**Kick-off: 10 t electric rail transfer cart**

Machine works with several bays lose crane time moving stock and heavy parts from bay to bay. They need a low, flat powered cart that runs on a straight, level pair of rails and is driven by one person.

- **Payload:** 10,000 kg, tested at 120%. It is spread over the deck, or stands on a base as small as 600 × 600 mm at the deck's middle.
- **Size:** deck at least 3.2 × 1.8 m, at most 570 mm above the rail head. Overall at most 4.1 × 2.35 m.
- **Track (existing):** 1,435 mm between rail heads; 18 kg/m rail, head 40 mm wide. Nothing may hang lower than 45 mm above the rail, except wheels and whatever feels the ramps at the track's ends.
- **Pace:** 23 to 30 m/min loaded. It stops from full speed within 0.5 m.
- **Energy:** no supply on or beside the track. 4.8 hours between charges at a mean draw of 1,600 W. The works' wall chargers give 48 V, 25 A.
- **Control:** from the cart or from a distance. A person on either long side must be able to stop it, however it is being driven. Loss of power must brake it.
- **Breakdown:** a tractor tows it from either end with up to 10 kN. The tow bar's eye is 45 mm thick, bored 46 mm, with its axis level and across the track.
- **Own mass:** at most 3,000 kg, for the bay crane.
- **Surroundings:** indoors, with grit and occasional splashes.
- **Volume and cost:** 120 a year, at a build cost of no more than €14,000.

We are a steel fabrication and machining shop. Our lathe can't swing a rail wheel, and this volume won't pay for press tools or dies.

**Design reasoning**

**What ten tonnes asks of wheels and drive**

I budget 2,700 kg for the cart. Loaded, it weighs (10,000 + 2,700) × 9.81 = 125 kN, or 31 kN a wheel. Taking rolling resistance as 0.7%, it needs 0.9 kN to keep moving. Reaching 0.44 m/s in 2 s adds 12,700 × 0.22 = 2.8 kN, so a loaded start takes about 3.7 kN. The small-based load presses on the floor with 98,100 / 600² = 0.27 N/mm².

**Keeping the deck low over tall wheels**

The gearbox sits on the axle line, and its case has a radius of 123 mm. On a 350 mm tread the axle is 175 above the rail, which leaves 52. A 300 mm wheel would leave 27, under the required 45.

With its flange the wheel is 400 high. A 250 mm girder standing above it, plus the deck, would put the top 635 above the rail. So each wheel turns in a pocket inside a box girder, and the deck lies at 510.

The two girders run over the rails. Each has 10 mm webs and flanges and is 160 wide. With half the payload on the middle 600 mm of a 2,400 wheelbase, the moment is 24.5 kN × 1.05 m = 25.8 kN m. That gives about 48 MPa.

**A floor that opens and must still carry the load**

The battery is the heaviest thing to be serviced, so it lies in the middle under a 1,000 × 1,140 hatch. Making the deck 25 mm thick to span the girders would add about 850 kg, far more than the cross members it saves, and break the mass limit. I keep 10 mm plate and put three cross members under the hatch at 276 pitch.

- Taking the full pitch as span, the hatch sees 0.75 × 0.27 × 276² / 10² = about 155 MPa, against a yield of 235.
- A cross member of 160 × 65 × 10 channel takes about 45 kN. With free ends that is 94 MPa. If the continuous plate loads it 1.25 times as much, it is under 120. The load lies off the channel's shear centre, and the twist from that isn't in these figures.

The bays between the members are 211 clear, so a 170 mm battery block lifts out between them.

**Wheels held on both sides**

An overhung wheel would put more than its whole 31 kN on the nearer bearing. I place a bearing 170 mm to each side, so with the cart centred on its track neither takes more than about 16 kN. Spherical roller bearings 22214 accept the slope of a bent shaft and a welded frame. They are rated at 213 kN, so the shaft sets their size and not their life. At the 70 mm journal beside the wheel the shaft sees 16.2 kN × 111 mm = 1.8 kN m, or 53 MPa. It is quenched and tempered 42CrMo4 with ground root radii.

The outer bearing locates the shaft between two rings, and the inner one floats. Ductile iron corner housings bolt up under milled seats, so the wheel load presses them home and the bolts don't carry it.

**One motor for one axle**

Two motors and gearboxes would remove the cross shafts but double two costly bought items. The cost aim decides for one central set. One axle has grip enough: a loaded start asks 3.7 kN of wheels that carry 62 kN.

The start needs 3.7 kN × 0.175 m = 650 N m. A 1.6 kW, 48 V motor gives 10.2 N m. Through 63 to 1 at 93% that is 600 N m continuously, and 1,200 at the controller's 80 A limit. The gearbox is rated at 1,300 and the gear couplings at 1,600. If one wheel takes the whole peak, the 55 mm shaft ends see 37 MPa in torsion, without the keyway's notch. The coupling keys then see about 230 MPa, against 116 when the wheels share. Speed is 1,500 / 63 × 1.10 m = 26 m/min.

**Stopping, whoever drives**

A spring brake of 8 N m sits on the motor. It holds 504 N m at the axle, or 2.9 kN at the rail. With rolling resistance the loaded cart stops in about 0.32 m, plus 0.04 m for each 0.1 s of brake delay. A pull handle on the left frees the brake for towing.

The control box, with its own stop, hangs under the left side beam. A second stop is on the right beam and a third on the radio handset. All are in one chain ahead of the door/radio selector, so each works in both modes. Two roller switches feel the ramps, each in its own lane.

**Battery and wiring**

Four sealed 12 V, 160 Ah blocks hold 7.68 kWh, and 7.68 / 1.6 = 4.8 hours by the nameplate. At 25 A a full recharge takes at least 6.4 hours. An 80 A fuse sits on the last plus post.

The harness leaves the box by one keyed plug. Most of it crosses the girders through 60 mm ducts and lies on a shelf between them; the longer runs go on in 28 mm conduits.

**What 120 a year means for making it**

Frame plates are laser-cut, nearly all from S235, and beams are sawn channel. Neither needs its own tooling. The 480 wheels, 960 housings and 1,920 covers a year justify sand-casting patterns. The wheels are too large for the lathe, so a mill circles them, and their webs have holes for holding them down. Shafts are turned and ground.

Bearing seats and gearbox brackets are welded on with 5 mm of stock. They are then milled and reamed in one set-up, which takes out welding distortion between axles and gearbox. Motor, gearbox, couplings, bearings, buffers and electrics are bought.

**Assembly and service**

1. The frame is welded upside down on its deck, machined and painted.
2. Four complete wheel units go onto dowels, each housing held by four M20 bolts. A shim fills the gap to each stop plate.
3. The gear motor and cross shafts follow, and the cart is turned over.
4. Fittings, control box, harness, battery and hatch go on last.

The 90 kg hatch has two threads for lifting eyes. Under it are the battery and the oil filler. Each bearing housing has a grease nipple.

**Check against the brief**

- Payload: met by calculation for hatch and girders in both load cases, 120% included (hatch about 190 MPa). Not shown for the cross members: their twist has to be worked out before release, and if it is too much they must be closed into boxes. The load test is still to be done. A small base elsewhere on the deck isn't covered.
- Deck 3.6 × 2.0 m, 510 above the rail: met. Overall 3.73 × 2.10 m, over buffers, lug and lamp: met.
- Track: met, with 7.5 mm of play a side.
- Clearance: met, 51 under the control box's door. One switch roller reaches down to 25, as allowed.
- Speed 26 m/min: met. Stopping in 0.5 m: not shown yet. The 0.32 m leaves 0.18 m, or at most 0.4 s of brake delay; the brake's maker must confirm less, and the stop is to be tested. Empty, the brake can slide the driven wheels on poor rails; at a grip of only 0.1 the cart still stops in about 0.17 m plus the delay.
- 4.8 hours: missed by calculation, still to be tested. The nameplate capacity just gives it, with no reserve for a fast discharge or for ageing. Nameplates are usually for 20 hours; emptied in five, a gel block gives about 85% of that, or 4.1 hours. Before release they must be changed for blocks that hold 160 / 0.8 = 200 Ah at the five-hour rate, to last until they have aged to 80%. They add mass, and must grow in length or height and still pass the 211 mm bays: the hatch has too little strength to spare for a wider pitch. If size grows with capacity, length alone would make them 483 × 200 / (0.85 × 160) = 710 mm, and the tray is 560 wide inside. Height alone would add 106, and the leads from block to block pass only 40 under the cross members. So tray, clamps and leads have to be laid out anew round a block that can be bought. 48 V, 25 A charging: socket and fuse take 32 A, but the works must still say whether their chargers have a curve for gel blocks.
- Control from cart or handset, stops on both sides, braking on power loss: met. There is no stop at the ends, and the handset must be switched on even when driving from the door.
- People on the track: missed. Driven from a distance, the cart can run into someone on the track, so before release each end must get a safety scanner that stops it in time, at extra cost. Still to be worked out are how far each must see for a loaded stop with all delays, how only the leading one counts, so that a wall at the track's end doesn't hold the cart there, and where their relays and cables go. The model still lacks these scanners and still has the 160 Ah blocks.
- Towing: met by calculation, if the eye fits. The clevis gap is 50 for the 45 mm eye, and the 45 mm pin bends with 18 MPa at 10 kN. The eye may reach no more than 48 mm past the pin's centre, where it meets the base plate; the buyer has yet to give that size.
- Mass: under 3,000 kg isn't shown yet; 2,700 kg budgeted. If mass grows with capacity, the larger blocks add 4 × 47 × (200 / (0.85 × 160) − 1) = about 88 kg. That leaves some 210 for scanners, a new tray, any plates that close the cross members and errors in the budget; to be summed from the parts, and weighed with them.
- Grit and splashes: to be tested. The charging socket is only IP44, which doesn't keep out fine grit, so it must be changed for one of IP54 or better.
- Cost: not costed. One drive set, stock sections and the absence of dies serve it, but the scanners and larger blocks count against it and must be in the sum.

design.py (build123d, millimetres) builds the pieces and their assembly, and ends with product, the parts list, where each made piece names the folder of its shop programs. Its other words: bodies: what moves as one, the first standing still; joins: how the copies of a body hold; joints: a tree, each at 0 in the pose drawn; after: joints that move first; holds_by: the pair that keeps a setting, or hand, or load; stops: copies that meet at the end of a range; couples: gears, screws, belts and cables; rolls: how it runs on the floor; cables: drawn only; order: each copy with the way it comes from, and how far; show: about six seconds of the product at work; along: threaded on before the wire is fixed; carries: the load of its use; yearly: how many are made in a year; spec: the ratings, loads, sizes and flows of such a product; drives: what moves each axis; tools: tool points with their payload; unit: two parts of one bought reducer or screw; tolerances: datums, sizes and fits that matter, by piece. Part 1 of 5:

FILE: design.py
"""Battery-driven rail transfer cart, 10 t. x runs across, y along the rails; the driven axle is at -y."""

import math
from itertools import accumulate

from build123d import *


# Deck, and the hatch over the battery
DECK_L, DECK_W, DECK_T, DECK_R = 3600, 2000, 10, 30
DECK_Z = 535  # top of the deck over the floor; the rail head is one flange height above the floor
UNDER_Z = DECK_Z - DECK_T
HATCH_W, HATCH_L, HATCH_Y, HATCH_R, HATCH_GAP = 1000, 1140, -120, 10, 3
HATCH_SCREW_PITCH, HATCH_SCREW_IN = 310, 28
HATCH_SCREW_XS = [(k - 1.5) * HATCH_SCREW_PITCH for k in range(4)]
HATCH_SCREW_YS = [(k - 1.5) * (HATCH_L - 2 * HATCH_SCREW_IN) / 3 for k in range(4)]
HATCH_SCREWS = [(x, y) for j, y in enumerate(HATCH_SCREW_YS) for k, x in enumerate(HATCH_SCREW_XS) if {j, k} & {0, 3}]
HATCH_SINK = 22.6  # for ISO 10642 M10
BAY_PITCH = 276
BEARER_YS, BAY_YS = [HATCH_Y + k * BAY_PITCH for k in (-1, 0, 1)], [HATCH_Y + (k - 1.5) * BAY_PITCH for k in range(4)]
HATCH_EYES, HATCH_EYE = [(0, s * 1.5 * BAY_PITCH) for s in (-1, 1)], 12  # plugged threads for the eyebolts that lift its 90 kg
LEDGE_W, LEDGE_LAP = 85, 55

# Edge beams: channel 200 x 75 with its flanges outward; even wall
BEAM_H, BEAM_B, BEAM_T, BEAM_CORNER_R = 200, 75, 10, 50
FRAME_Z, BEAM_Z = UNDER_Z - BEAM_H, UNDER_Z - BEAM_H / 2
END_Y, SIDE_X = DECK_L / 2 - BEAM_B, DECK_W / 2 - BEAM_B  # backs of the webs

# Box girders over the rails
GIRDER_X, GIRDER_W, GIRDER_H, GIRDER_T = 730, 160, 250, 10
GIRDER_IN, GIRDER_OUT = GIRDER_X - GIRDER_W / 2, GIRDER_X + GIRDER_W / 2
GIRDER_TAPER, GIRDER_FLOOR_L = 275, 1960
DIAPHRAGM_YS, DIAPHRAGM_HOLE = (-1430, -960, -480, 0, 480, 960, 1430), 60

# Cross members of channel 160 x 65 with an even wall, ribs and gussets
CROSS_H, CROSS_B, CROSS_T = 160, 65, 10
CROSS_INNER_Y, CROSS_OUTER_Y, HATCH_BEAM_LAP = 1000, 1430, 15  # backs of the webs
HATCH_BEAM_YS = [HATCH_Y + s * (HATCH_L / 2 + HATCH_BEAM_LAP) for s in (-1, 1)]
RIB_H, RIB_T, RIB_XS = 80, 8, (-325, 0, 325)
GUSSET_W, GUSSET_SNIPE = SIDE_X - GIRDER_OUT, 12
OUTER_GUSSET_YS, INNER_GUSSET_YS = (-1430, -1200, -950, -480, 0, 660, 950, 1200, 1430), (1105, 1320)

# Conduits; the harness crosses over the rails inside a duct through each girder, and lies on a shelf between them
CONDUIT_D, CONDUIT_T, CONDUIT_HOLE = 28, 2, 28.4
LONG_CONDUIT_L, MOTOR_CONDUIT_L, SHORT_CONDUIT_L, CONDUIT_END_Y = 2230, 1200, 660, 1550
CONDUIT_Z, HARNESS_Z = 400, UNDER_Z - CROSS_H - CONDUIT_D / 2  # beside the girders, and under the cross members
MOTOR_CONDUIT_X, MOTOR_CONDUIT_Y, INLET_X, RECEIVER_X = -570, -20, -470, -320
DUCT_D, DUCT_T, DUCT_L, DUCT_HOLE, DUCT_Y, BATTERY_DUCT_X = 60, 3, 180, 60.4, 796, -195
SHELF_Z, TIE_XS, TIE_W, TIE_T = HARNESS_Z - DUCT_D / 2, (-290, 0, 290, 540), 7.6, 1.5

# Battery of four sealed blocks, one under each bay, and its tray
BATTERY_L, BATTERY_W, BATTERY_H = 483, 170, 225
BATTERY_POSTS, BATTERY_POST_D, BATTERY_POST_H, BATTERY_TAP = [(-215, s * 55) for s in (-1, 1)], 20, 6, 18  # minus, plus
# A rope handle stands on each side of the clamp bar; one hook through both lifts the block level, and no hand goes down beside it
HANDLE_YS, HANDLE_SPAN, HANDLE_H, HANDLE_ROPE, HANDLE_EAR_D, HANDLE_EAR_H = (-50, 50), 160, 100, 8, 24, 16
FUSE_AT, FUSE_W, FUSE_T, FUSE_BAR_T, FUSE_BASE_W, FUSE_COLLAR_D, FUSE_STUD_TOP = 36, 22, 10, 3, 26, 12, 27  # from the top of the last plus post
BOOT_WALL, BOOT_GRIP, BOOT_SLOT, BOOT_L, BOOT_H, FUSE_COVER_H = 2, 0.2, 10.4, 40, 19, 37
TRAY_W, TRAY_L, TRAY_T, TRAY_R, TRAY_Z = 570, 1090, 5, 6, 80
TRAY_H = UNDER_Z - CROSS_H - TRAY_Z
BATTERY_STOP_L, BATTERY_STOP_H, BATTERY_PLAY = 480, 30, 3
CLAMP_L, CLAMP_W, CLAMP_RODS, CLAMP_ROD_L = 540, 40, [(s * 256, 0) for s in (-1, 1)], 250
TRAY_RODS = [(x, y - HATCH_Y) for y in BAY_YS for x, _ in CLAMP_RODS]

# Wheels, for 1435 gauge with 7.5 of play a side; sizes along a shaft count outward from the girder's middle
WHEELBASE, TREAD_D, FLANGE_D, TREAD_W, FLANGE_T = 2400, 350, 400, 80, 22
AXLE_Z = FLANGE_D / 2
GAUGE_FACE = 1420 / 2 - GIRDER_X
WHEEL_BACK, WHEEL_FRONT = GAUGE_FACE - FLANGE_T, GAUGE_FACE + TREAD_W
HUB_D, HUB_BACK, WHEEL_BORE = 140, -50, 80
RIM_BORE, WEB_T, WHEEL_FILLET, WHEEL_DRAFT = 280, 36, 12, 5
WEB_HOLES, WEB_PCD, HOLD_HOLE = 12, (HUB_D + RIM_BORE) / 2, 7  # holes that hold a casting on the mill
WHEEL_CHAMFER, TREAD_ROOT_R = 3, 5
WHEEL_KEY, HUB_KEY = (22, 14, 90, 9, 5.4), (16, 10, 63, 6, 4.3)  # DIN 6885: width, height, length, depth in shaft, in hub

# Bearings 22214 and wheel shafts
BEARING_BORE, BEARING_OD, BEARING_W, BEARING_AT = 70, 125, 31, 170
JOURNAL_D, WHEEL_SEAT_D = BEARING_BORE + 0.02, WHEEL_BORE + 0.07  # m6 and s6
SHOULDER = BEARING_AT - BEARING_W / 2
COLLAR_D, COLLAR_W, SEAL_LAND_D = 95, 15, 80
SHAFT_ROOT_R, HUB_ROOT_R = 1.6, 0.8  # ground into the shoulders that bend as the wheel turns; the chamfers of spacer and hub clear them
SPACER_BORE, SPACER_LIP = 70.1, 10
NUT_THREAD, NUT_PITCH, NUT_OD, NUT_W = 70, 2, 92, 12  # KM14
TAB_WASHER_T, TAB_WASHER_FACE, TAB_WASHER_OD, TAB_WASHER_TABS, TAB_WASHER_DISH, LOCK_TAB_W, LOCK_TAB_IN = 1.5, 85, 98, 19, 25, 8, 3.5  # MB14
TAB_SLOT, TAB_SLOT_AT = (LOCK_TAB_W + 0.2, 8, 26, LOCK_TAB_IN + 0.5, 0), 194  # given like a key; it runs out at the thread's end
RELIEF_D, RELIEF_W, SHAFT_END = 67, 4, 202
THREAD_FROM = BEARING_AT + BEARING_W / 2 - 1 + RELIEF_W  # the journal ends 1 inside the ring's face, and the relief lies under washer and nut
DRIVE_LAND_D, DRIVE_LAND_END, COUPLING_BORE, COUPLING_SEAT_L = 60, 228, 55, 70
COUPLING_SEAT_D = COUPLING_BORE + 0.03
LEAD_IN = 1

# Corner-type bearing housings and their covers
HOUSING_W, HOUSING_BODY, HOUSING_R, HOUSING_TOP, HOUSING_SIDE, HOUSING_DRAFT = 80, 68, 100, 105, 110, 1.5
HOUSING_FOOT_L, HOUSING_FOOT_T, HOUSING_HEEL, HOUSING_CORNER, HOUSING_FILLET = 230, 30, 55, 50, 12
CASTING_STOCK, BOSS_FILLET = 3, 3
HOUSING_HOLD_HOLES = [(-165, 90), (-100, 88), (-62, 88), (62, 86), (86, 62), (98, -45)]  # for the mill's screws
FOOT_BOLTS, SIDE_BOLTS, SPOT_D, SPOT_DEEP = (-135, -195), (35, -25), 44, 4
SIDE_TAP, SIDE_DRILL, COVER_TAP, COVER_DRILL = 31, 37, 18, 22
NIPPLE_SPOT, NIPPLE_SEAT, NIPPLE_TAP, NIPPLE_DRILL, GREASE_WAY = 20, 105, 9, 13, 4
NIPPLE_BOSS_R, NIPPLE_BOSS_TOP = 14, NIPPLE_SEAT + CASTING_STOCK  # it leaves room for the grease gun's coupler
DOWEL_D, DOWEL_L, DOWEL_OUT, DOWEL_HOLE, DOWEL_DEEP = 16, 30, 11, 16.05, 14
DOWEL_XS, DOWEL_SLOT_L = (35, -81), 20  # a round hole sets wheelbase and gauge, a slot clocks the housing
COVER_D, COVER_T, COVER_PCD, COVER_BOLTS, COVER_BOSS_D, COVER_BOSS_H = 190, 10, 160, 6, 120, 3
SPIGOT_D, SPIGOT_L, SPIGOT_BORE, COVER_LIP, COVER_DRAFT = BEARING_OD - 0.06, 21, 112, 5, 3  # the spigot is 125 f7
RING_OD, RING_ID, RING_T = 124.5, 112, 3
WHEEL_SEAL, DRIVE_SEAL = (SEAL_LAND_D, 100, 10), (DRIVE_LAND_D, 80, 8)  # DIN 3760: shaft, bore, width
SEAL_OVERSIZE = 0.2

# Seats, stop plates and posts that carry the housings
SEAT_W, SEAT_T, SEAT_FROM, SEAT_STOCK = 135, 25, -270, 5
SEAT_FACE_XS, SEAT_FACE_IN, SEAT_FACE_R = (-250, 100), 45, 40  # the milled face ends where the cutter still clears girder and stop plate
STOP_W, STOP_H, STOP_T, STOP_HOLE = 90, 180, 20, 24
SHIM_T = 3  # picked from 1 to 5 to fill the gap that welding leaves between housing and stop plate
STOP_BACK = HOUSING_SIDE + SHIM_T + STOP_T
POST_H, POST_W, POST_T, POST_L, POST_MITRE = 160, 80, 8, 200, 45
SEAT_TO = STOP_BACK + POST_L
SEAT_Z = FRAME_Z - SEAT_T
SEAT_HOLE_IN = BEARING_AT - GIRDER_W / 2

# Reducer, couplings and motor
STAGES = ((105, 30), (100, 25), (90, 20))  # pitch radii of wheel and pinion, from the output on: 63 to 1
SHAFT_YS = [sum(map(sum, STAGES[:k])) for k in range(4)]
GEAR_LANES = ((10, 75), (-35, 5), (-72, -42))
REDUCER_R, REDUCER_NOSE_R, REDUCER_HALF, REDUCER_WALL, REDUCER_SHOULDER = 123, 80, 95, 11, 110
REDUCER_FOOT_W, REDUCER_FOOT_T, REDUCER_FOOT_YS = 300, 20, (-130, 200)
BRACKET_XS, BRACKET_BOLTS, BRACKET_DOWEL = (-125, 125), (-105, 175), 35
REDUCER_BOLTS, REDUCER_DOWELS = [(x, y) for y in BRACKET_BOLTS for x in BRACKET_XS], [(x, BRACKET_DOWEL) for x in BRACKET_XS]
OIL_PORT, FILLER_X, BARB_D, BARB_BORE = (130, 300, 55), 370, 16, 13  # the filler's hose ends on the first; its neck stands in the first bay
BREATHER_AT, BREATHER_THREAD, BREATHER_L, BREATHER_BORE = (45, 230, REDUCER_R), 16, 10, 6  # on the crown of the oil room, clear of the gears' spray
TAB_W, TAB_L, TAB_THREAD, TAB_HOLE = 50, 100, 20, 20.5
BRACKET_W, BRACKET_T, BRACKET_FACE_YS = 100, 20, (REDUCER_FOOT_YS[0] - 10, REDUCER_FOOT_YS[1] + 10)
BRACKET_Z = UNDER_Z - CROSS_H - BRACKET_T
MOTOR_X, ADAPTER_T = -170, 14
MOTOR_FLANGE_D, MOTOR_FLANGE_T, MOTOR_PCD, MOTOR_SPIGOT = 200, 11, 165, 130  # IEC 90 B5
MOTOR_SHAFT_D, MOTOR_SHAFT_L, MOTOR_D, MOTOR_BODY_L, MOTOR_L = 24, 50, 174, 215, 335
MOTOR_BOX, MOTOR_BOX_AT, MOTOR_BOX_TOP, MOTOR_SOCKET_UP = 98, -105, 134, 108
RELEASE_L, RELEASE_ANGLE, RELEASE_STROKE = 150, 20, 20  # the lever's tip lies just under the girder, so that its rope runs straight out
COUPLING_D, COUPLING_T, COUPLING_PCD, COUPLING_BOLTS, COUPLING_GAP = 156, 14, 130, 6, 2
COUPLING_HUB_D, COUPLING_PILOT, COUPLING_PILOT_H, COUPLING_TEETH = 80, 100, 1.5, 30
COUPLING_XS = (REDUCER_SHOULDER + COUPLING_SEAT_L + COUPLING_GAP, GIRDER_X - DRIVE_LAND_END - COUPLING_SEAT_L - COUPLING_GAP)
CROSS_SHAFT_D, CROSS_SHAFT_L = 62, COUPLING_XS[1] - COUPLING_XS[0] - 2 * COUPLING_GAP

# Buffers, towing clevises, lifting lugs and beacons; the far end and side repeat the near ones
BUFFER_D, BUFFER_L, BUFFER_PLATE, BUFFER_PLATE_T, BUFFER_HOLES = 125, 125, 160, 6, 132
BUFFER_GROOVES, BUFFER_GROOVE_PITCH, BUFFER_GROOVE_R = 4, 23, 5.5
BUFFER_X = (DECK_W - BUFFER_PLATE) / 2
BUFFER_BOLTS = [(x * BUFFER_HOLES / 2, y * BUFFER_HOLES / 2) for x in (-1, 1) for y in (-1, 1)]
CLEVIS_W, CLEVIS_H, CLEVIS_T = 185, 160, 12
CLEVIS_BOLTS = [(x * 68, y * 55) for x in (-1, 1) for y in (-1, 1)]
CHEEK_ROOT, CHEEK_R, CHEEK_T, CHEEK_GAP, CHEEK_REACH, CHEEK_HOLE = 150, 45, 15, 50, 48, 46
CHEEK_RIB_W, CHEEK_RIB_H, CHEEK_RIB_T, CHEEK_RIB_GAP, CHEEK_RIB_TIP, CHEEK_RIB_SNIPE = 45, 52, 5, 62, 4, 6
PIN_D, PIN_L, PIN_HEAD_D, PIN_HEAD_T, PIN_CHAMFER, PIN_HOLE, PIN_HOLE_AT, PIN_CENTRE = 45, 114, 60, 10, 2, 6.3, 94, 6
LUG_ROOT, LUG_R, LUG_T, LUG_REACH, LUG_HOLE = 150, 50, 20, 42, 50
BEACON_X, BEACON_OUT, BEACON_SCREW_PITCH = -930, 37, 94
BEACON_BASE_D, BEACON_BASE_H, BEACON_D, BEACON_H = 104, 22, 84, 110

# Control box
DOOR_L, DOOR_H, DOOR_DEEP, DOOR_X, BOX_Y, BOX_Z = 650, 246, 18, -1012, 405, 199
SHEET_T, BEND_R, CORNER_GAP = 2, 2, 0.2
BOX_L, BOX_H, BOX_DEEP, BOX_LIP = DOOR_L - 8, DOOR_H - 16, 184, 20
BOX_BACK_X = -GIRDER_OUT - 13
GASKET_W, GASKET_T = 5, 4  # the box's rim squeezes it to 3
HANGER_LEG, HANGER_T, HANGER_L, HANGER_END = 50, 5, 145, 35
HANGER_PLAY = 2.4  # lets the box in between its welded hangers; paint and powder take 0.4 of it
HANGER_SHIM_W, HANGER_SHIM_L, HANGER_SHIM_T, HANGER_SHIM_GRIP = 70, 115, 2, 25  # picked from 0.5 to 3 to fill the play that is left
WELD_NUT_FLATS, WELD_NUT_H, WELD_NUT_PILOT_D, WELD_NUT_PILOT_H, WELD_NUT_HOLE = 14, 6.5, 10.4, 0.9, 10.5  # DIN 929 M8
HINGE_D, HINGE_L, HINGE_PIN, HINGE_LEAF = 10, 50, 6, 13
HINGE_UPS = (-85, 35)  # low enough for the pins to lift out under the side beam
DOOR_SWING, BUMPER_FROM_HINGE, BUMPER_D, BUMPER_TIP, BUMPER_L = 170, 150, 25, 22, 20  # the open door's stop
DOOR_STOP_L, DOOR_STOP_UP = 45, 18
# Devices on the door, from its middle: to the right and up
PILOT_LAMPS = [(-255 + 60 * k, 50) for k in range(3)]
TRAVEL_BUTTONS = [(130, -55), (190, -55)]
KEY_SWITCHES = [(-255, 0), (20, 15)]  # the power key, and the selector between door and radio
STOP_BUTTON, WARNING_LAMP, VOLTMETER, DOOR_LOCK = (60, -55), (-75, 0), (160, 40), (280, 0)
DEVICE_D, DEVICE_HOLE, METER_D, METER_HOLE, LOCK_D, LOCK_FLAT = 22, 22.3, 52, 52.5, 19, 16
# Inside the box, from the middle of its back
PANEL_L, PANEL_H, PANEL_T, PANEL_UP, STANDOFF_L, STANDOFF_D = 540, 160, 3, 15, 12, 8.7
CLINCH_HOLE = 6.4  # for self-clinching nuts M5
PANEL_SCREWS = [(x * (PANEL_L / 2 - 12), y * (PANEL_H / 2 - 12)) for x in (-1, 1) for y in (-1, 1)]
RAIL_L, RAIL_AT, RAIL_W, RAIL_H = 310, -110, 35, 7.5  # TS 35 x 7.5
RAIL_SCREWS = [(RAIL_AT + s * (RAIL_L / 2 - 10), 0) for s in (-1, 1)]
# Devices on the rail: width, height, depth from the panel, and number of poles; they stand side by side between two end clamps
TERMINALS, FUSE, CONVERTER, BREAKER, CONTACTOR = (96, 50, 48, 12), (18, 80, 70, 1), (54, 90, 58, 2), (27, 80, 76, 1), (48, 80, 92, 2)
RAIL_DEVICES = {"Control terminals": TERMINALS, "Control fuse": FUSE, "Converter": CONVERTER, "Breaker": BREAKER, "Charging fuse": FUSE, "Main contactor": CONTACTOR}
ROW_L, END_CLAMP = sum(device[0] for device in RAIL_DEVICES.values()), (10, 45, 40)
RAIL_XS = {name: RAIL_AT - ROW_L / 2 + end - device[0] / 2 for (name, device), end in zip(RAIL_DEVICES.items(), accumulate(d[0] for d in RAIL_DEVICES.values()))}
CONTROLLER_AT, CONTROLLER_L, CONTROLLER_H, CONTROLLER_DEEP, CONTROLLER_BASE, CONTROLLER_HOLES = 155, 165, 122, 60, 3, (150, 90)
CONTROLLER_SCREWS = [(CONTROLLER_AT + x * CONTROLLER_HOLES[0] / 2, y * CONTROLLER_HOLES[1] / 2) for x in (-1, 1) for y in (-1, 1)]
# The whole harness plugs into the box's far end wall, outside the rail
SOCKET_OUT, SOCKET_UP, SOCKET_CUTOUT, SOCKET_H, SOCKET_BACK = 49, -19, (35, 108), 28, 15
SOCKET_SCREWS, HOOD_SCREWS = [(x * 17, y * 66) for x in (-1, 1) for y in (-1, 1)], [(x * 34, 0) for x in (-1, 1)]
HOOD_W, HOOD_L, HOOD_DEEP, HOOD_GLAND, EAR_T = 56, 120, 80, 30, 6
SIDE_CONDUIT_X = GIRDER_OUT + GUSSET_W / 2

# Limit switches, charging inlet, radio control and the stop button on the right side
LIMIT_BRACKET_L, LIMIT_HOLES = 200, [(-15, 15), (15, 75)]  # two corners of the 30 x 60 pattern of EN 50041
# Forward and reverse: each roller runs in a lane of its own, so that a ramp on the track trips only one
LIMIT_BRACKETS = [(-GIRDER_IN, 750, FRAME_Z - LIMIT_BRACKET_L), (-400, CROSS_INNER_Y - 8, UNDER_Z - CROSS_H - LIMIT_BRACKET_L)]
INLET_PLATE_W, INLET_PLATE_H, INLET_PLATE_Z, INLET_UP, INLET_IN, INLET_HOLE, INLET_SCREWS = 310, 170, 210, 55, 60, 56, 60
RECEIVER_L, RECEIVER_H, RECEIVER_DEEP, RECEIVER_HOLES, RECEIVER_HOLE = 130, 85, 55, (150, 60), 26
HANDSET_W, HANDSET_T, HANDSET_L = 48, 38, 130
HOLSTER_W, HOLSTER_DEEP, HOLSTER_T, HOLSTER_H, HOLSTER_Y = 60, 50, 3, 35, 400
SIDE_STOP_W, SIDE_STOP_DEEP, SIDE_STOP_HOLE, SIDE_STOP_Y = 68, 53, 16, DUCT_Y + 10
SIDE_STOP_SCREWS = [(x * 42, y * 24) for x in (-1, 1) for y in (-1, 1)]

# Clearance holes by thread
CLEAR = {4: 4.5, 5: 5.5, 6: 6.6, 8: 9, 10: 11, 16: 17.5, 20: 22}
ON_BASE, UNDER_TOP = (Align.CENTER, Align.CENTER, Align.MIN), (Align.CENTER, Align.CENTER, Align.MAX)


def outline(*points):
    """A closed polygon, to be added to the sketch that is being built."""
    with BuildSketch() as sketch:
        with BuildLine():
            Polyline(*points, close=True)
        make_face()
    return sketch.sketch


def tangent_point(point, centre, radius, side):
    """Where a line from point touches the circle; side is 1 or -1."""
    dx, dy = point[0] - centre[0], point[1] - centre[1]
    angle = math.atan2(dy, dx) + side * math.acos(radius / math.hypot(dx, dy))
    return centre[0] + radius * math.cos(angle), centre[1] + radius * math.sin(angle)


def turned(profile):
    """A half section of (radius, z) corners, revolved about z."""
    with BuildPart() as piece:
        with BuildSketch(Plane.XZ):
            add(outline(*profile))
        revolve(axis=Axis.Z)
    return piece.part


def flat_bar(length, width, thickness):
    with BuildPart() as bar:
        with BuildSketch():
            Rectangle(length, width)
        extrude(amount=thickness)
    return bar.part


def channel(length, height, flange, wall):
    """Along x, with its back on z = 0 and its flanges toward +z."""
    with BuildPart() as beam:
        with BuildSketch(Plane.YZ):
            Rectangle(height, flange, align=(Align.CENTER, Align.MIN))
            with Locations((0, wall)):
                Rectangle(height - 2 * wall, flange, align=(Align.CENTER, Align.MIN), mode=Mode.SUBTRACT)
        extrude(amount=length / 2, both=True)
    return beam.part


# ---------------------------------------------------------------- frame

def make_deck():
    with BuildPart() as deck:
        with BuildSketch():
            RectangleRounded(DECK_W, DECK_L, DECK_R)
            with Locations((0, HATCH_Y)):
                RectangleRounded(HATCH_W + 2 * HATCH_GAP, HATCH_L + 2 * HATCH_GAP, HATCH_R + HATCH_GAP, mode=Mode.SUBTRACT)
        extrude(amount=DECK_T)
    return deck.part


def make_hatch():
    with BuildPart() as hatch:
        with BuildSketch():
            RectangleRounded(HATCH_W, HATCH_L, HATCH_R)
        extrude(amount=DECK_T)
        with Locations(*[(x, y, DECK_T) for x, y in HATCH_SCREWS]):
            CounterSinkHole(CLEAR[10] / 2, HATCH_SINK / 2, counter_sink_angle=90)
        with Locations(*HATCH_EYES):
            Hole(HATCH_EYE / 2)  # M12
    return hatch.part


LEDGE_X = HATCH_W / 2 - LEDGE_LAP + LEDGE_W / 2
LEDGE_HOLE = (HATCH_SCREW_YS[2] - BAY_PITCH / 2, LEDGE_X - HATCH_SCREW_XS[-1])


def make_hatch_ledge():
    with BuildPart() as ledge:
        add(flat_bar(BAY_PITCH - CROSS_B, LEDGE_W, RIB_T))
        with Locations(LEDGE_HOLE):
            Hole(10 / 2)  # M10
    return ledge.part


END_BEAM_BUFFER_HOLES = [(s * BUFFER_X + x, y) for s in (-1, 1) for x, y in BUFFER_BOLTS]
END_BEAM_BEACON_XS = [BEACON_X + s * BEACON_SCREW_PITCH / 2 for s in (-1, 1)]


def make_end_beam():
    with BuildPart() as beam:
        add(channel(DECK_W, BEAM_H, BEAM_B, BEAM_T))
        tips = beam.edges().filter_by(Axis.Y).group_by(Axis.Z)[-1]
        fillet(tips, BEAM_CORNER_R)
        with Locations(*END_BEAM_BUFFER_HOLES):
            Hole(CLEAR[10] / 2)
        with Locations(*CLEVIS_BOLTS):
            Hole(CLEAR[16] / 2)
        with BuildSketch(Plane.XZ.offset(BEAM_H / 2)):  # M4 for the beacon
            with Locations(*[(x, BEACON_OUT) for x in END_BEAM_BEACON_XS]):
                Circle(4 / 2)
        extrude(amount=-BEAM_T, mode=Mode.SUBTRACT)
    return beam.part


def make_side_beam():
    return channel(2 * END_Y, BEAM_H, BEAM_B, BEAM_T)


SIDE_BEAM_TAPS = [(SIDE_STOP_Y + x, y) for x, y in SIDE_STOP_SCREWS]


def make_drilled_side_beam():
    """The right one, which carries a stop button"""
    with BuildPart() as beam:
        add(make_side_beam())
        with Locations((SIDE_STOP_Y, 0)):
            Hole(SIDE_STOP_HOLE / 2)
        with Locations(*SIDE_BEAM_TAPS):
            Hole(5 / 2)  # M5
    return beam.part


def make_cross_member():
    return channel(2 * GIRDER_IN, CROSS_H, CROSS_B, CROSS_T)


def make_hatch_beam():
    with BuildPart() as beam:
        add(make_cross_member())
        with BuildSketch(Plane.XZ.offset(-CROSS_H / 2)):  # M10 for the hatch
            with Locations(*[(x, HATCH_BEAM_LAP + HATCH_SCREW_IN) for x in HATCH_SCREW_XS]):
                Circle(10 / 2)
        extrude(amount=CROSS_T, mode=Mode.SUBTRACT)
    return beam.part


def make_girder_web():
    """Its top edge lies on y = 0; the ends rise to the end beams."""
    knee = END_Y - GIRDER_TAPER
    with BuildPart() as web:
        with BuildSketch():
            add(outline((-END_Y, 0), (-END_Y, -BEAM_H), (-knee, -GIRDER_H), (knee, -GIRDER_H), (END_Y, -BEAM_H), (END_Y, 0)))
            with Locations((DUCT_Y, HARNESS_Z - UNDER_Z)):
                Circle(DUCT_HOLE / 2, mode=Mode.SUBTRACT)
        extrude(amount=GIRDER_T)
    return web.part


def make_girder_top_flange():
    return flat_bar(2 * END_Y, GIRDER_W - 2 * GIRDER_T, GIRDER_T)


def make_girder_bottom_flange():
    """It ends at the wheel pockets."""
    return flat_bar(GIRDER_FLOOR_L, GIRDER_W - 2 * GIRDER_T, GIRDER_T)


def sniped_plate(width, height, hole, hole_up):
    """Its corners are cut away to clear the fillet welds."""
    with BuildPart() as plate:
        with BuildSketch() as face:
            Rectangle(width, height)
            chamfer(face.vertices(), GUSSET_SNIPE)
            with Locations((0, hole_up)):
                Circle(hole / 2, mode=Mode.SUBTRACT)
        extrude(amount=RIB_T)
    return plate.part


def make_diaphragm():
    return sniped_plate(GIRDER_W - 2 * GIRDER_T, GIRDER_H - 2 * GIRDER_T, DIAPHRAGM_HOLE, 0)


def make_gusset():
    return sniped_plate(GUSSET_W, BEAM_H, CONDUIT_HOLE, CONDUIT_Z - BEAM_Z)


def notched_rib(length):
    """From x = 0, where it is notched round a cross member's flange; its top edge lies on y = 0."""
    with BuildPart() as rib:
        with BuildSketch():
            Rectangle(length, RIB_H, align=(Align.MIN, Align.MAX))
            Rectangle(CROSS_B - CROSS_T + 1, CROSS_T + 0.5, align=(Align.MIN, Align.MAX), mode=Mode.SUBTRACT)
        extrude(amount=RIB_T)
    return rib.part


def make_short_rib():
    return notched_rib(END_Y - CROSS_OUTER_Y - CROSS_T)


def make_long_rib():
    return notched_rib(CROSS_INNER_Y - CROSS_T - HATCH_BEAM_YS[1])


def make_axle_rib():
    return flat_bar(CROSS_OUTER_Y - CROSS_INNER_Y, RIB_H, RIB_T)


def bearing_seat():
    """x from the axle toward the cart's end, z down from the frame; the girder lies at -y."""
    with BuildPart() as seat:
        with BuildSketch():
            with Locations((SEAT_FROM, -SEAT_HOLE_IN)):
                Rectangle(SEAT_TO - SEAT_FROM, SEAT_W, align=(Align.MIN, Align.MIN))
        extrude(amount=SEAT_T)
        with BuildSketch(Plane.XY.offset(SEAT_T)):  # the face for the housing, milled after welding
            with Locations((SEAT_FACE_XS[0], -SEAT_FACE_IN)):
                RectangleRounded(SEAT_FACE_XS[1] - SEAT_FACE_XS[0], 2 * SEAT_W, SEAT_FACE_R, align=(Align.MIN, Align.MIN))
        extrude(amount=-SEAT_STOCK, mode=Mode.SUBTRACT)
        with Locations(*[(x, 0) for x in FOOT_BOLTS]):
            Hole(20 / 2)  # M20
        with Locations(*[(x, 0) for x in DOWEL_XS]):
            Hole(DOWEL_D / 2)  # H7
    return seat.part


def make_right_seat():
    return bearing_seat()


def make_left_seat():
    with BuildPart() as seat:
        add(bearing_seat())
        mirror(about=Plane.XZ, mode=Mode.REPLACE)
    return seat.part


STOP_HOLE_YS = [AXLE_Z + up - (SEAT_Z - STOP_H / 2) for up in SIDE_BOLTS]


def make_stop_plate():
    with BuildPart() as plate:
        add(flat_bar(STOP_W, STOP_H, STOP_T))
        with Locations(*[(0, y) for y in STOP_HOLE_YS]):
            Hole(STOP_HOLE / 2)
    return plate.part


def make_stop_shim():
    with BuildPart() as shim:
        with BuildSketch():
            with Locations((0, sum(SIDE_BOLTS) / 2)):
                RectangleRounded(HOUSING_BODY, 2 * HOUSING_HEEL, 4)
            with Locations(*[(0, up) for up in SIDE_BOLTS]):
                Circle(STOP_HOLE / 2, mode=Mode.SUBTRACT)
        extrude(amount=SHIM_T)
    return shim.part


def make_outer_post():
    """Box section 160 x 80, open toward the cart's end so that the housing's bolts can be reached."""
    with BuildPart() as post:
        with BuildSketch():
            RectangleRounded(POST_W, POST_H, 2 * POST_T)
            RectangleRounded(POST_W - 2 * POST_T, POST_H - 2 * POST_T, POST_T, mode=Mode.SUBTRACT)
        extrude(amount=POST_L)
    return post.part


def make_inner_post():
    """The same section, mitred"""
    with BuildPart() as post:
        add(make_outer_post())
        split(bisect_by=Plane((0, POST_H / 2, POST_L)).rotated((POST_MITRE, 0, 0)), keep=Keep.BOTTOM)
    return post.part


BRACKET_YS = (WHEELBASE / 2 - CROSS_OUTER_Y - CROSS_B + 15, WHEELBASE / 2 - CROSS_INNER_Y + CROSS_B - 15)


def make_drive_bracket():
    """A bar over each of the reducer's feet. Its origin lies over the driven axle, on the face that is milled with the seats after welding."""
    with BuildPart() as bracket:
        with BuildSketch(Plane.XY.offset(-SEAT_STOCK)):
            with Locations((0, sum(BRACKET_YS) / 2)):
                RectangleRounded(BRACKET_W, BRACKET_YS[1] - BRACKET_YS[0], 15)
        extrude(amount=BRACKET_T + SEAT_STOCK)
        with Locations((0, sum(BRACKET_FACE_YS) / 2)):
            Box(BRACKET_W, BRACKET_FACE_YS[1] - BRACKET_FACE_YS[0], SEAT_STOCK, align=UNDER_TOP, mode=Mode.SUBTRACT)
        with Locations(*[(0, y) for y in BRACKET_BOLTS]):
            Hole(16 / 2)  # M16
        with Locations((0, BRACKET_DOWEL)):
            Hole(DOWEL_D / 2)  # H7
    return bracket.part


def eye_plate(root, reach, radius, hole, thickness):
    """Its root lies on x = 0; the flanks run tangent into the round nose."""
    x, y = tangent_point((0, root / 2), (reach, 0), radius, -1)
    with BuildPart() as plate:
        with BuildSketch():
            with BuildLine():
                Polyline((x, y), (0, root / 2), (0, -root / 2), (x, -y))
                ThreePointArc((x, -y), (reach + radius, 0), (x, y))
            make_face()
            with Locations((reach, 0)):
                Circle(hole / 2, mode=Mode.SUBTRACT)
        extrude(amount=thickness)
    return plate.part


def make_lifting_lug():
    return eye_plate(LUG_ROOT, LUG_REACH, LUG_R, LUG_HOLE, LUG_T)


def conduit(length, diameter=CONDUIT_D, wall=CONDUIT_T):
    with BuildPart() as tube:
        with BuildSketch():
            Circle(diameter / 2)
            Circle(diameter / 2 - wall, mode=Mode.SUBTRACT)
        extrude(amount=length / 2, both=True)
    return tube.part


def make_long_conduit():
    return conduit(LONG_CONDUIT_L)


def make_motor_conduit():
    return conduit(MOTOR_CONDUIT_L)


def make_short_conduit():
    return conduit(SHORT_CONDUIT_L)


def make_cable_duct():
    return conduit(DUCT_L, DUCT_D, DUCT_T)


def angle_bar(length):
    """Angle 50 x 5 along z with its corner on the axis."""
    with BuildPart() as bar:
        with BuildSketch():
            Rectangle(HANGER_LEG, HANGER_T, align=(Align.MIN, Align.MIN))
            Rectangle(HANGER_T, HANGER_LEG, align=(Align.MIN, Align.MIN))
        extrude(amount=length)
    return bar.part


def make_cable_shelf():
    return angle_bar(2 * GIRDER_IN)


def angle_bracket(length, hole, places):
    """The holes are in the leg that lies along x."""
    with BuildPart() as bracket:
        add(angle_bar(length))
        with BuildSketch(Plane.XZ):
            with Locations(*places):
                Circle(hole / 2)
        extrude(amount=-HANGER_T, mode=Mode.SUBTRACT)
    return bracket.part


ANGLE_HOLE_AT = (HANGER_LEG + HANGER_T) / 2
HANGER_HOLES = [(ANGLE_HOLE_AT, up) for up in (HANGER_END, HANGER_L - HANGER_END)]
SWITCH_BRACKET_HOLES = [(ANGLE_HOLE_AT - x, up) for x, up in LIMIT_HOLES]


def make_box_hanger():
    return angle_bracket(HANGER_L, CLEAR[8], HANGER_HOLES)


def make_hanger_shim():
    """Its slots slide over the hanger's bolts before these are tightened; its grip stands out behind the hanger."""
    with BuildPart() as shim:
        with BuildSketch():
            with Locations((-HANGER_SHIM_GRIP, HANGER_L / 2)):
                RectangleRounded(HANGER_SHIM_W, HANGER_SHIM_L, 4, align=(Align.MIN, Align.CENTER))
            with Locations(*HANGER_HOLES):
                Circle(CLEAR[8] / 2, mode=Mode.SUBTRACT)
                Rectangle(HANGER_SHIM_W, CLEAR[8], align=(Align.MIN, Align.CENTER), mode=Mode.SUBTRACT)
        extrude(amount=HANGER_SHIM_T)
    return shim.part


def make_switch_bracket():
    return angle_bracket(LIMIT_BRACKET_L, 5, SWITCH_BRACKET_HOLES)  # M5


DOOR_STOP_HOLE = (ANGLE_HOLE_AT, DOOR_STOP_UP)


def make_door_stop():
    return angle_bracket(DOOR_STOP_L, 6, [DOOR_STOP_HOLE])  # M6


def make_mounting_tab():
    """It carries the brake's release handle or the oil filler; its origin is the hole."""
    with BuildPart() as tab:
        with BuildSketch():
            Rectangle(TAB_W, TAB_L - TAB_W / 2, align=(Align.CENTER, Align.MIN))
            Circle(TAB_W / 2)
            Circle(TAB_HOLE / 2, mode=Mode.SUBTRACT)
        extrude(amount=RIB_T)
    return tab.part


def make_holster():
    """The handset stands in it on the side beam's flange."""
    with BuildPart() as holster:
        with BuildSketch():
            RectangleRounded(HOLSTER_W, HOLSTER_DEEP, 2 * HOLSTER_T)
            RectangleRounded(HOLSTER_W - 2 * HOLSTER_T, HOLSTER_DEEP - 2 * HOLSTER_T, HOLSTER_T, mode=Mode.SUBTRACT)
        extrude(amount=HOLSTER_H)
    return holster.part


INLET_SCREW_PLACES = [(x * INLET_SCREWS / 2, y * INLET_SCREWS / 2) for x in (-1, 1) for y in (-1, 1)]
RECEIVER_SCREWS = [(INLET_X - RECEIVER_X + x * RECEIVER_HOLES[0] / 2, y * RECEIVER_HOLES[1] / 2) for x in (-1, 1) for y in (-1, 1)]


def make_inlet_plate():
    """Its origin is the inlet's middle; the radio receiver stands beside it."""
    with BuildPart() as plate:
        with BuildSketch() as face:
            with Locations((INLET_IN, -INLET_UP)):
                Rectangle(INLET_PLATE_W, INLET_PLATE_H, align=(Align.MAX, Align.MIN))
            fillet(face.vertices().group_by(Axis.Y)[0], 20)
            Circle(INLET_HOLE / 2, mode=Mode.SUBTRACT)
            with Locations((INLET_X - RECEIVER_X, 0)):
                Circle(RECEIVER_HOLE / 2, mode=Mode.SUBTRACT)
        extrude(amount=RIB_T)
        with Locations(*INLET_SCREW_PLACES, *RECEIVER_SCREWS):
            Hole(5 / 2)  # M5
    return plate.part


# ---------------------------------------------------------------- battery

def make_battery_tray():
    """Folded from plate; its ends stay open for air, and the edges of its walls are welded under the cross members."""
    with BuildPart() as tray:
        with BuildSketch(Plane.XZ):
            RectangleRounded(TRAY_W, 2 * TRAY_H, TRAY_R + TRAY_T, align=(Align.CENTER, Align.MIN))
            with Locations((0, TRAY_T)):
                RectangleRounded(TRAY_W - 2 * TRAY_T, 2 * TRAY_H, TRAY_R, align=(Align.CENTER, Align.MIN), mode=Mode.SUBTRACT)
            Rectangle(TRAY_W, TRAY_H, align=(Align.CENTER, Align.MIN), mode=Mode.INTERSECT)
        extrude(amount=TRAY_L / 2, both=True)
        with Locations(*TRAY_RODS):
            Hole(8 / 2)  # M8
    return tray.part


def make_battery_stop():
    return flat_bar(BATTERY_STOP_L, BATTERY_STOP_H, RIB_T)


def make_battery_clamp():
    with BuildPart() as clamp:
        with BuildSketch():
            RectangleRounded(CLAMP_L, CLAMP_W, 6)
            with Locations(*CLAMP_RODS):
                Circle(CLEAR[10] / 2, mode=Mode.SUBTRACT)
        extrude(amount=RIB_T)
    return clamp.part


def make_battery():
    with BuildPart() as battery:
        with BuildSketch():
            RectangleRounded(BATTERY_L, BATTERY_W, 6)
        extrude(amount=BATTERY_H)
        with Locations((0, 0, BATTERY_H - 40)), GridLocations(BATTERY_L, 0, 2, 1):  # grips
            Box(30, 100, 30, mode=Mode.SUBTRACT)
        with Locations(*[(x, y, BATTERY_H) for x, y in BATTERY_POSTS]):
            Cylinder(BATTERY_POST_D / 2, BATTERY_POST_H, align=ON_BASE)
            with Locations((0, 0, BATTERY_POST_H)):
                Cylinder(8 / 2, BATTERY_TAP, align=UNDER_TOP, mode=Mode.SUBTRACT)  # M8
        with Locations(*[(0, y, BATTERY_H) for y in HANDLE_YS]), GridLocations(HANDLE_SPAN, 0, 2, 1):  # ears that hold the handles' knots
            Cylinder(HANDLE_EAR_D / 2, HANDLE_EAR_H, align=ON_BASE)
            Cylinder(HANDLE_ROPE / 2, HANDLE_EAR_H, align=ON_BASE, mode=Mode.SUBTRACT)
            Cylinder(HANDLE_ROPE, HANDLE_ROPE, align=ON_BASE, mode=Mode.SUBTRACT)
    return battery.part


def make_battery_handle():
    """A loop of stiff rope with a grip; its knots stand on z = 0."""
    half = HANDLE_SPAN / 2
    with BuildPart() as handle:
        with BuildLine(Plane.XZ):
            FilletPolyline((-half, 0), (-half, HANDLE_H), (half, HANDLE_H), (half, 0), radius=25)
        with BuildSketch():
            with Locations((-half, 0)):
                Circle(HANDLE_ROPE / 2)
        sweep()
        with GridLocations(HANDLE_SPAN, 0, 2, 1):
            Cylinder(HANDLE_ROPE, HANDLE_ROPE, align=ON_BASE)
        with Locations((0, 0, HANDLE_H)):
            Cylinder(9, 100, rotation=(0, 90, 0))
    return handle.part


LUG_MOUTH, LUG_PALM, LUG_EYE = (30, 0, 4.5), 2, 8.4
FUSE_LUG = Location((FUSE_AT, 0, 0), (0, 0, 90))


def make_battery_lug():
    with BuildPart() as lug:
        with BuildSketch():
            Circle(8)
            Rectangle(18, 9, align=(Align.MIN, Align.CENTER))
            Circle(LUG_EYE / 2, mode=Mode.SUBTRACT)
        extrude(amount=LUG_PALM)
        with Locations(Location(LUG_MOUTH, (0, 90, 0))):
            Cylinder(LUG_MOUTH[2] + 0.5, 16, align=UNDER_TOP)
    return lug.part


def make_battery_fuse():
    """A flat, square ceramic block with a contact on each face; it lies on the holder's stud, between bar and lug."""
    with BuildPart() as fuse:
        with BuildSketch():
            RectangleRounded(FUSE_W, FUSE_W, 3)
            Circle(LUG_EYE / 2, mode=Mode.SUBTRACT)
        extrude(amount=FUSE_T)
    return fuse.part


def make_fuse_bar():
    """It is bolted to the post, whose top is z = 0, and reaches under the fuse without touching the stud."""
    with BuildPart() as bar:
        with BuildSketch():
            with Locations((FUSE_AT / 2, 0)):
                RectangleRounded(FUSE_AT + FUSE_W, FUSE_W, 3)
            Circle(LUG_EYE / 2, mode=Mode.SUBTRACT)
            with Locations((FUSE_AT, 0)):
                Circle(FUSE_COLLAR_D / 2, mode=Mode.SUBTRACT)
        extrude(amount=FUSE_BAR_T)
    return bar.part


def make_fuse_stud():
    """Its square head is moulded into the holder's base. It touches the lug and its nut, and no other metal."""
    with BuildPart() as stud:
        with Locations((FUSE_AT, 0, -2)):
            Box(14, 14, 2, align=UNDER_TOP)
            Cylinder(8 / 2, FUSE_STUD_TOP + 2, align=ON_BASE)
        chamfer(stud.edges().group_by(Axis.Z)[-1], 0.6)
    return stud.part


def fuse_base_plan(less=0):
    with BuildSketch() as plan:
        with Locations((FUSE_AT / 2, 0)):
            RectangleRounded(FUSE_AT + FUSE_BASE_W - less, FUSE_BASE_W - less, 3)
    return plan.sketch


def make_fuse_base():
    """It insulates the stud from the bar by 2 all round, so that the only way from post to lug is through the fuse."""
    with BuildPart() as base:
        with BuildSketch():
            add(fuse_base_plan())
            Circle(BATTERY_POST_D / 2 + 0.5, mode=Mode.SUBTRACT)
        extrude(amount=0.5 - BATTERY_POST_H)
        with Locations((FUSE_AT, 0)):
            Cylinder(FUSE_COLLAR_D / 2, FUSE_BAR_T, align=ON_BASE)
        add(make_fuse_stud(), mode=Mode.SUBTRACT)
    return base.part


def hooded_cap(room, lug, height):
    """A soft cap that stands on the block's lid round room, with a hood over the lug's barrel; the post's top is z = 0."""
    lid, along = Plane.XY.offset(-BATTERY_POST_H), (Align.MIN, Align.CENTER)
    with BuildPart() as cap:
        with BuildSketch(lid):
            add(room)
            offset(amount=BOOT_WALL)
            with Locations(lug):
                Rectangle(BOOT_L, BOOT_SLOT + 2 * BOOT_WALL, align=along)
        extrude(amount=height)
        fillet(cap.edges().group_by(Axis.Z)[-1], 1.5)
        with BuildSketch(lid):
            add(room)
            with Locations(lug):
                Rectangle(BOOT_L, BOOT_SLOT, align=along)
        extrude(amount=height - BOOT_WALL, mode=Mode.SUBTRACT)
    return cap.part


def make_battery_boot():
    """It grips the post."""
    with BuildSketch() as room:
        Circle((BATTERY_POST_D - BOOT_GRIP) / 2)
    return hooded_cap(room.sketch, Location(), BOOT_H)


def make_fuse_cover():
    """It grips the holder's base, and covers post, bar, fuse and lug."""
    return hooded_cap(fuse_base_plan(BOOT_GRIP), FUSE_LUG, FUSE_COVER_H)


# ---------------------------------------------------------------- towing clevis

def make_clevis_base():
    with BuildPart() as base:
        with BuildSketch():
            RectangleRounded(CLEVIS_W, CLEVIS_H, 6)
            with Locations(*CLEVIS_BOLTS):
                Circle(CLEAR[16] / 2, mode=Mode.SUBTRACT)
        extrude(amount=CLEVIS_T)
    return base.part


def make_clevis_cheek():
    return eye_plate(CHEEK_ROOT, CHEEK_REACH, CHEEK_R, CHEEK_HOLE, CHEEK_T)


def make_clevis_rib():
    """It stands on the base along x and on a cheek along y; the corner between them clears the cheek's weld."""
    with BuildPart() as rib:
        with BuildSketch():
            Polygon((CHEEK_RIB_SNIPE, 0), (CHEEK_RIB_W, 0), (CHEEK_RIB_W, CHEEK_RIB_TIP), (CHEEK_RIB_TIP, CHEEK_RIB_H), (0, CHEEK_RIB_H), (0, CHEEK_RIB_SNIPE), align=None)
        extrude(amount=CHEEK_RIB_T)
    return rib.part


def flat_ring(outside, bore, thickness):
    with BuildPart() as ring:
        with BuildSketch():
            Circle(outside / 2)
            Circle(bore / 2, mode=Mode.SUBTRACT)
        extrude(amount=thickness)
    return ring.part


def make_clevis_pin():
    """The head stands on z = 0, the shank points to -z."""
    with BuildPart() as pin:
        Cylinder(PIN_HEAD_D / 2, PIN_HEAD_T, align=ON_BASE)
        Cylinder(PIN_D / 2, PIN_L, align=UNDER_TOP)
        ends = pin.edges().filter_by(GeomType.CIRCLE).group_by(Axis.Z)
        chamfer(ends[0] + ends[-1], PIN_CHAMFER)
        with Locations((0, 0, -PIN_L)):  # centre hole
            Cone(PIN_CENTRE * math.tan(math.radians(30)), 0, PIN_CENTRE, align=ON_BASE, mode=Mode.SUBTRACT)
        with Locations((0, 0, -PIN_HOLE_AT)):
            Cylinder(PIN_HOLE / 2, PIN_HEAD_D, rotation=(0, 90, 0), mode=Mode.SUBTRACT)
    return pin.part


# ---------------------------------------------------------------- wheel units

def wheel_dish(side):
    """Half section of the cast hollow between hub and rim; side is 1 for the front, -1 for the back."""
    floor, deep = side * WEB_T / 2, 60
    lean = deep * math.tan(math.radians(WHEEL_DRAFT))
    with BuildSketch() as dish:
        add(outline((HUB_D / 2, floor), (RIM_BORE / 2, floor), (RIM_BORE / 2 + lean, floor + side * deep), (HUB_D / 2 - lean, floor + side * deep)))
        fillet(dish.vertices().group_by(Axis.Y)[0 if side > 0 else -1], WHEEL_FILLET)
    return dish.sketch

def make_wheel():
    bore, tread, flange, c = WHEEL_BORE / 2, TREAD_D / 2, FLANGE_D / 2, WHEEL_CHAMFER
    middle = WEB_PCD / 2
    with BuildPart() as wheel:
        with BuildSketch(Plane.XZ) as section:
            add(outline((bore, HUB_BACK), (middle, HUB_BACK), (middle, WHEEL_BACK), (flange, WHEEL_BACK), (flange, GAUGE_FACE),
                        (tread, GAUGE_FACE), (tread, WHEEL_FRONT), (bore, WHEEL_FRONT)))
            corners = section.vertices()
            fillet([v for v in corners if (round(v.X), round(v.Y)) == (tread, GAUGE_FACE)], TREAD_ROOT_R)
            chamfer([v for v in section.vertices() if round(v.X) == flange or (round(v.X), round(v.Y)) == (tread, WHEEL_FRONT)], c)
            chamfer([v for v in section.vertices() if round(v.X) == bore], LEAD_IN)
            for side in (-1, 1):
                add(wheel_dish(side), mode=Mode.SUBTRACT)
        revolve(axis=Axis.Z)
        Box(bore + WHEEL_KEY[4], WHEEL_KEY[0], TREAD_D, align=(Align.MIN, Align.CENTER, Align.CENTER), mode=Mode.SUBTRACT)
        with PolarLocations(middle, WEB_HOLES):
            Hole(HOLD_HOLE / 2)
    return wheel.part


WHEEL_SEAT_END = WHEEL_FRONT - 1  # short of the hub's face, so that the spacer clamps the hub
WHEEL_KEY_AT = (HUB_BACK + WHEEL_FRONT) / 2
DRIVEN_END = DRIVE_LAND_END + COUPLING_SEAT_L


def stepped_shaft(steps):
    """Half section of a shaft from (diameter, from, to) steps along z; each step has a lead-in where it rises."""
    corners = [(0, steps[0][1])]
    for k, (d, low, high) in enumerate(steps):
        before, after = steps[k - 1][0] if k else 0, steps[k + 1][0] if k + 1 < len(steps) else 0
        corners += [(d / 2 - LEAD_IN, low), (d / 2, low + LEAD_IN)] if d > before else [(d / 2, low)]
        corners += [(d / 2, high - LEAD_IN), (d / 2 - LEAD_IN, high)] if d > after else [(d / 2, high)]
    return corners + [(0, steps[-1][2])]


IDLE_SHAFT_STEPS = [
    (NUT_THREAD, -SHAFT_END, -THREAD_FROM), (RELIEF_D, -THREAD_FROM, RELIEF_W - THREAD_FROM), (JOURNAL_D, RELIEF_W - THREAD_FROM, -SHOULDER),
    (SEAL_LAND_D, -SHOULDER, HUB_BACK - COLLAR_W), (COLLAR_D, HUB_BACK - COLLAR_W, HUB_BACK), (WHEEL_SEAT_D, HUB_BACK, WHEEL_SEAT_END),
    (JOURNAL_D, WHEEL_SEAT_END, THREAD_FROM - RELIEF_W), (RELIEF_D, THREAD_FROM - RELIEF_W, THREAD_FROM), (NUT_THREAD, THREAD_FROM, SHAFT_END)]
DRIVEN_SHAFT_STEPS = [(COUPLING_SEAT_D, -DRIVEN_END, -DRIVE_LAND_END), (DRIVE_LAND_D, -DRIVE_LAND_END, -SHAFT_END), *IDLE_SHAFT_STEPS]
# Rounded roots of the shoulders beside the wheel, by their place along the shaft: diameter of the seat, radius
SHAFT_ROOTS = {HUB_BACK - COLLAR_W: (SEAL_LAND_D, SHAFT_ROOT_R), HUB_BACK: (WHEEL_SEAT_D, HUB_ROOT_R), WHEEL_SEAT_END: (JOURNAL_D, SHAFT_ROOT_R)}
CROSS_SEAT_FROM = CROSS_SHAFT_L / 2 - COUPLING_SEAT_L
CROSS_SHAFT_STEPS = [(COUPLING_SEAT_D, -CROSS_SHAFT_L / 2, -CROSS_SEAT_FROM), (CROSS_SHAFT_D, -CROSS_SEAT_FROM, CROSS_SEAT_FROM),
                     (COUPLING_SEAT_D, CROSS_SEAT_FROM, CROSS_SHAFT_L / 2)]
# Keyways, and the slots for the tab washers: key, diameter of its seat, place along the shaft
IDLE_KEYWAYS = [(WHEEL_KEY, WHEEL_BORE, WHEEL_KEY_AT), *[(TAB_SLOT, NUT_THREAD, s * TAB_SLOT_AT) for s in (-1, 1)]]
DRIVEN_KEYWAYS = IDLE_KEYWAYS + [(HUB_KEY, COUPLING_BORE, COUPLING_SEAT_L / 2 - DRIVEN_END)]
CROSS_KEYWAYS = [(HUB_KEY, COUPLING_BORE, s * (CROSS_SHAFT_L - COUPLING_SEAT_L) / 2) for s in (-1, 1)]


def keyed_shaft(steps, keyways, roots=()):
    """Along z, with its keyways toward +x."""
    with BuildPart() as shaft:
        add(turned(stepped_shaft(steps)))
        for z in roots:
            d, radius = roots[z]
            fillet([e for e in shaft.edges().filter_by(GeomType.CIRCLE) if abs(e.arc_center.Z - z) < 0.01 and abs(e.radius - d / 2) < 0.01], radius)
        for (width, height, length, deep, _), d, z in keyways:
            with BuildSketch(Plane.YZ.offset(d / 2 - deep)):
                with Locations((0, z)):
                    SlotOverall(length, width, rotation=90)
            extrude(amount=height, mode=Mode.SUBTRACT)
    return shaft.part


def make_idle_shaft():
    return keyed_shaft(IDLE_SHAFT_STEPS, IDLE_KEYWAYS, SHAFT_ROOTS)


def make_driven_shaft():
    return keyed_shaft(DRIVEN_SHAFT_STEPS, DRIVEN_KEYWAYS, SHAFT_ROOTS)


def make_cross_shaft():
    return keyed_shaft(CROSS_SHAFT_STEPS, CROSS_KEYWAYS)


SPACER_L = SHOULDER - WHEEL_FRONT


def make_spacer():
    """It clamps the wheel's hub, carries a seal's lip and is the outer bearing's shoulder."""
    with BuildPart() as spacer:
        Cylinder(SEAL_LAND_D / 2, SPACER_L, align=ON_BASE)
        Cylinder(COLLAR_D / 2, SPACER_LIP, align=ON_BASE)
        Hole(SPACER_BORE / 2)
        ends = spacer.edges().filter_by(GeomType.CIRCLE).group_by(Axis.Z)
        chamfer(ends[0] + ends[-1], LEAD_IN)
    return spacer.part


def housing_casting(width):
    """The casting before it is machined: x toward the cart's end, y up, parted at z = 0."""
    top, side, under = HOUSING_TOP + CASTING_STOCK, HOUSING_SIDE + CASTING_STOCK, HOUSING_TOP - HOUSING_FOOT_T
    corner, heel = HOUSING_CORNER + CASTING_STOCK, (side, -HOUSING_HEEL)
    with BuildPart() as casting:
        with BuildSketch() as face:
            add(outline((-HOUSING_FOOT_L, top), (-HOUSING_FOOT_L, under), (0, under), tangent_point(heel, (0, 0), HOUSING_R, -1),
                        heel, (side, top - corner), (side - corner, top)))
            Circle(HOUSING_R)
            with Locations((0, NIPPLE_BOSS_R - NIPPLE_BOSS_TOP)):
                Circle(NIPPLE_BOSS_R)
            fillet([v for v in face.vertices() if v.Y < 0 and 1 < abs(v.X) < NIPPLE_BOSS_R and abs(math.hypot(v.X, v.Y) - HOUSING_R) < 0.01], HOUSING_FILLET / 2)
            fillet([v for v in face.vertices() if round(v.Y) == under and v.X > -HOUSING_R], HOUSING_FILLET)
            fillet([v for v in face.vertices() if round(v.X) == -HOUSING_FOOT_L and round(v.Y) == under], HOUSING_FILLET / 2)
        extrude(amount=HOUSING_BODY / 2, taper=HOUSING_DRAFT)
        with BuildSketch(Plane.XY.offset(HOUSING_BODY / 2)):  # seat for the cover
            Circle(COVER_D / 2)
        extrude(amount=(width - HOUSING_BODY) / 2, taper=HOUSING_DRAFT)
        fillet([e for e in casting.edges().filter_by(GeomType.CIRCLE) if abs(e.radius - COVER_D / 2) < 0.01], BOSS_FILLET)
        mirror(about=Plane.XY)
    return casting.part


def make_housing():
    with BuildPart() as housing:
        add(housing_casting(HOUSING_W))
        split(bisect_by=Plane.ZX.offset(HOUSING_TOP), keep=Keep.BOTTOM)
        split(bisect_by=Plane.YZ.offset(HOUSING_SIDE), keep=Keep.BOTTOM)
        Hole(BEARING_OD / 2)  # H7
        with Locations(*HOUSING_HOLD_HOLES):
            Hole(HOLD_HOLE / 2)
        chamfer([e for e in housing.edges().filter_by(GeomType.CIRCLE) if round(2 * e.radius) == BEARING_OD], LEAD_IN)
        for face in (Plane.XY.offset(HOUSING_W / 2), Plane.YX.offset(HOUSING_W / 2).rotated((0, 0, 90))):
            with Locations(face), PolarLocations(COVER_PCD / 2, COVER_BOLTS, 90):
                Cylinder(10 / 2, COVER_TAP, align=UNDER_TOP, mode=Mode.SUBTRACT)  # M10
                Cylinder(8.5 / 2, COVER_DRILL, align=UNDER_TOP, mode=Mode.SUBTRACT)
        with Locations(Plane.YZ.offset(HOUSING_SIDE)), Locations(*[(up, 0) for up in SIDE_BOLTS]):
            Cylinder(20 / 2, SIDE_TAP, align=UNDER_TOP, mode=Mode.SUBTRACT)  # M20
            Cylinder(17.5 / 2, SIDE_DRILL, align=UNDER_TOP, mode=Mode.SUBTRACT)
        with Locations(Plane.XZ.offset(HOUSING_FOOT_T - SPOT_DEEP - HOUSING_TOP)), Locations(*[(x, 0) for x in FOOT_BOLTS]):
            Cylinder(SPOT_D / 2, 2 * SPOT_DEEP, align=ON_BASE, mode=Mode.SUBTRACT)
            Cylinder(CLEAR[20] / 2, HOUSING_FOOT_T, align=UNDER_TOP, mode=Mode.SUBTRACT)
        with BuildSketch(Plane.XZ.offset(-HOUSING_TOP)):  # for the seat's dowels
            with Locations((DOWEL_XS[0], 0)):
                Circle(DOWEL_HOLE / 2)
            with Locations((DOWEL_XS[1], 0)):
                SlotOverall(DOWEL_SLOT_L, DOWEL_HOLE)
        extrude(amount=DOWEL_DEEP, mode=Mode.SUBTRACT)
        with Locations(Plane.XZ.offset(NIPPLE_SEAT)):  # grease way to the groove in the bearing's outer ring
            Cylinder(NIPPLE_SPOT / 2, 2 * SPOT_DEEP, align=ON_BASE, mode=Mode.SUBTRACT)
            Cylinder(10 / 2, NIPPLE_TAP, align=UNDER_TOP, mode=Mode.SUBTRACT)  # M10 x 1
            Cylinder(9 / 2, NIPPLE_DRILL, align=UNDER_TOP, mode=Mode.SUBTRACT)
            Cylinder(GREASE_WAY / 2, BEARING_OD / 2, align=UNDER_TOP, mode=Mode.SUBTRACT)
    return housing.part


def cover_blank():
    """The flange stands on z = 0; the spigot points to -z and stops the bearing's outer ring."""
    with BuildPart() as cover:
        Cylinder(COVER_D / 2, COVER_T, align=ON_BASE)
        Cylinder(SPIGOT_D / 2, SPIGOT_L, align=UNDER_TOP)
        ends = cover.edges().filter_by(GeomType.CIRCLE).group_by(Axis.Z)
        chamfer(ends[0] + ends[-1], LEAD_IN)
        with PolarLocations(COVER_PCD / 2, COVER_BOLTS):
            Hole(CLEAR[10] / 2)
    return cover.part
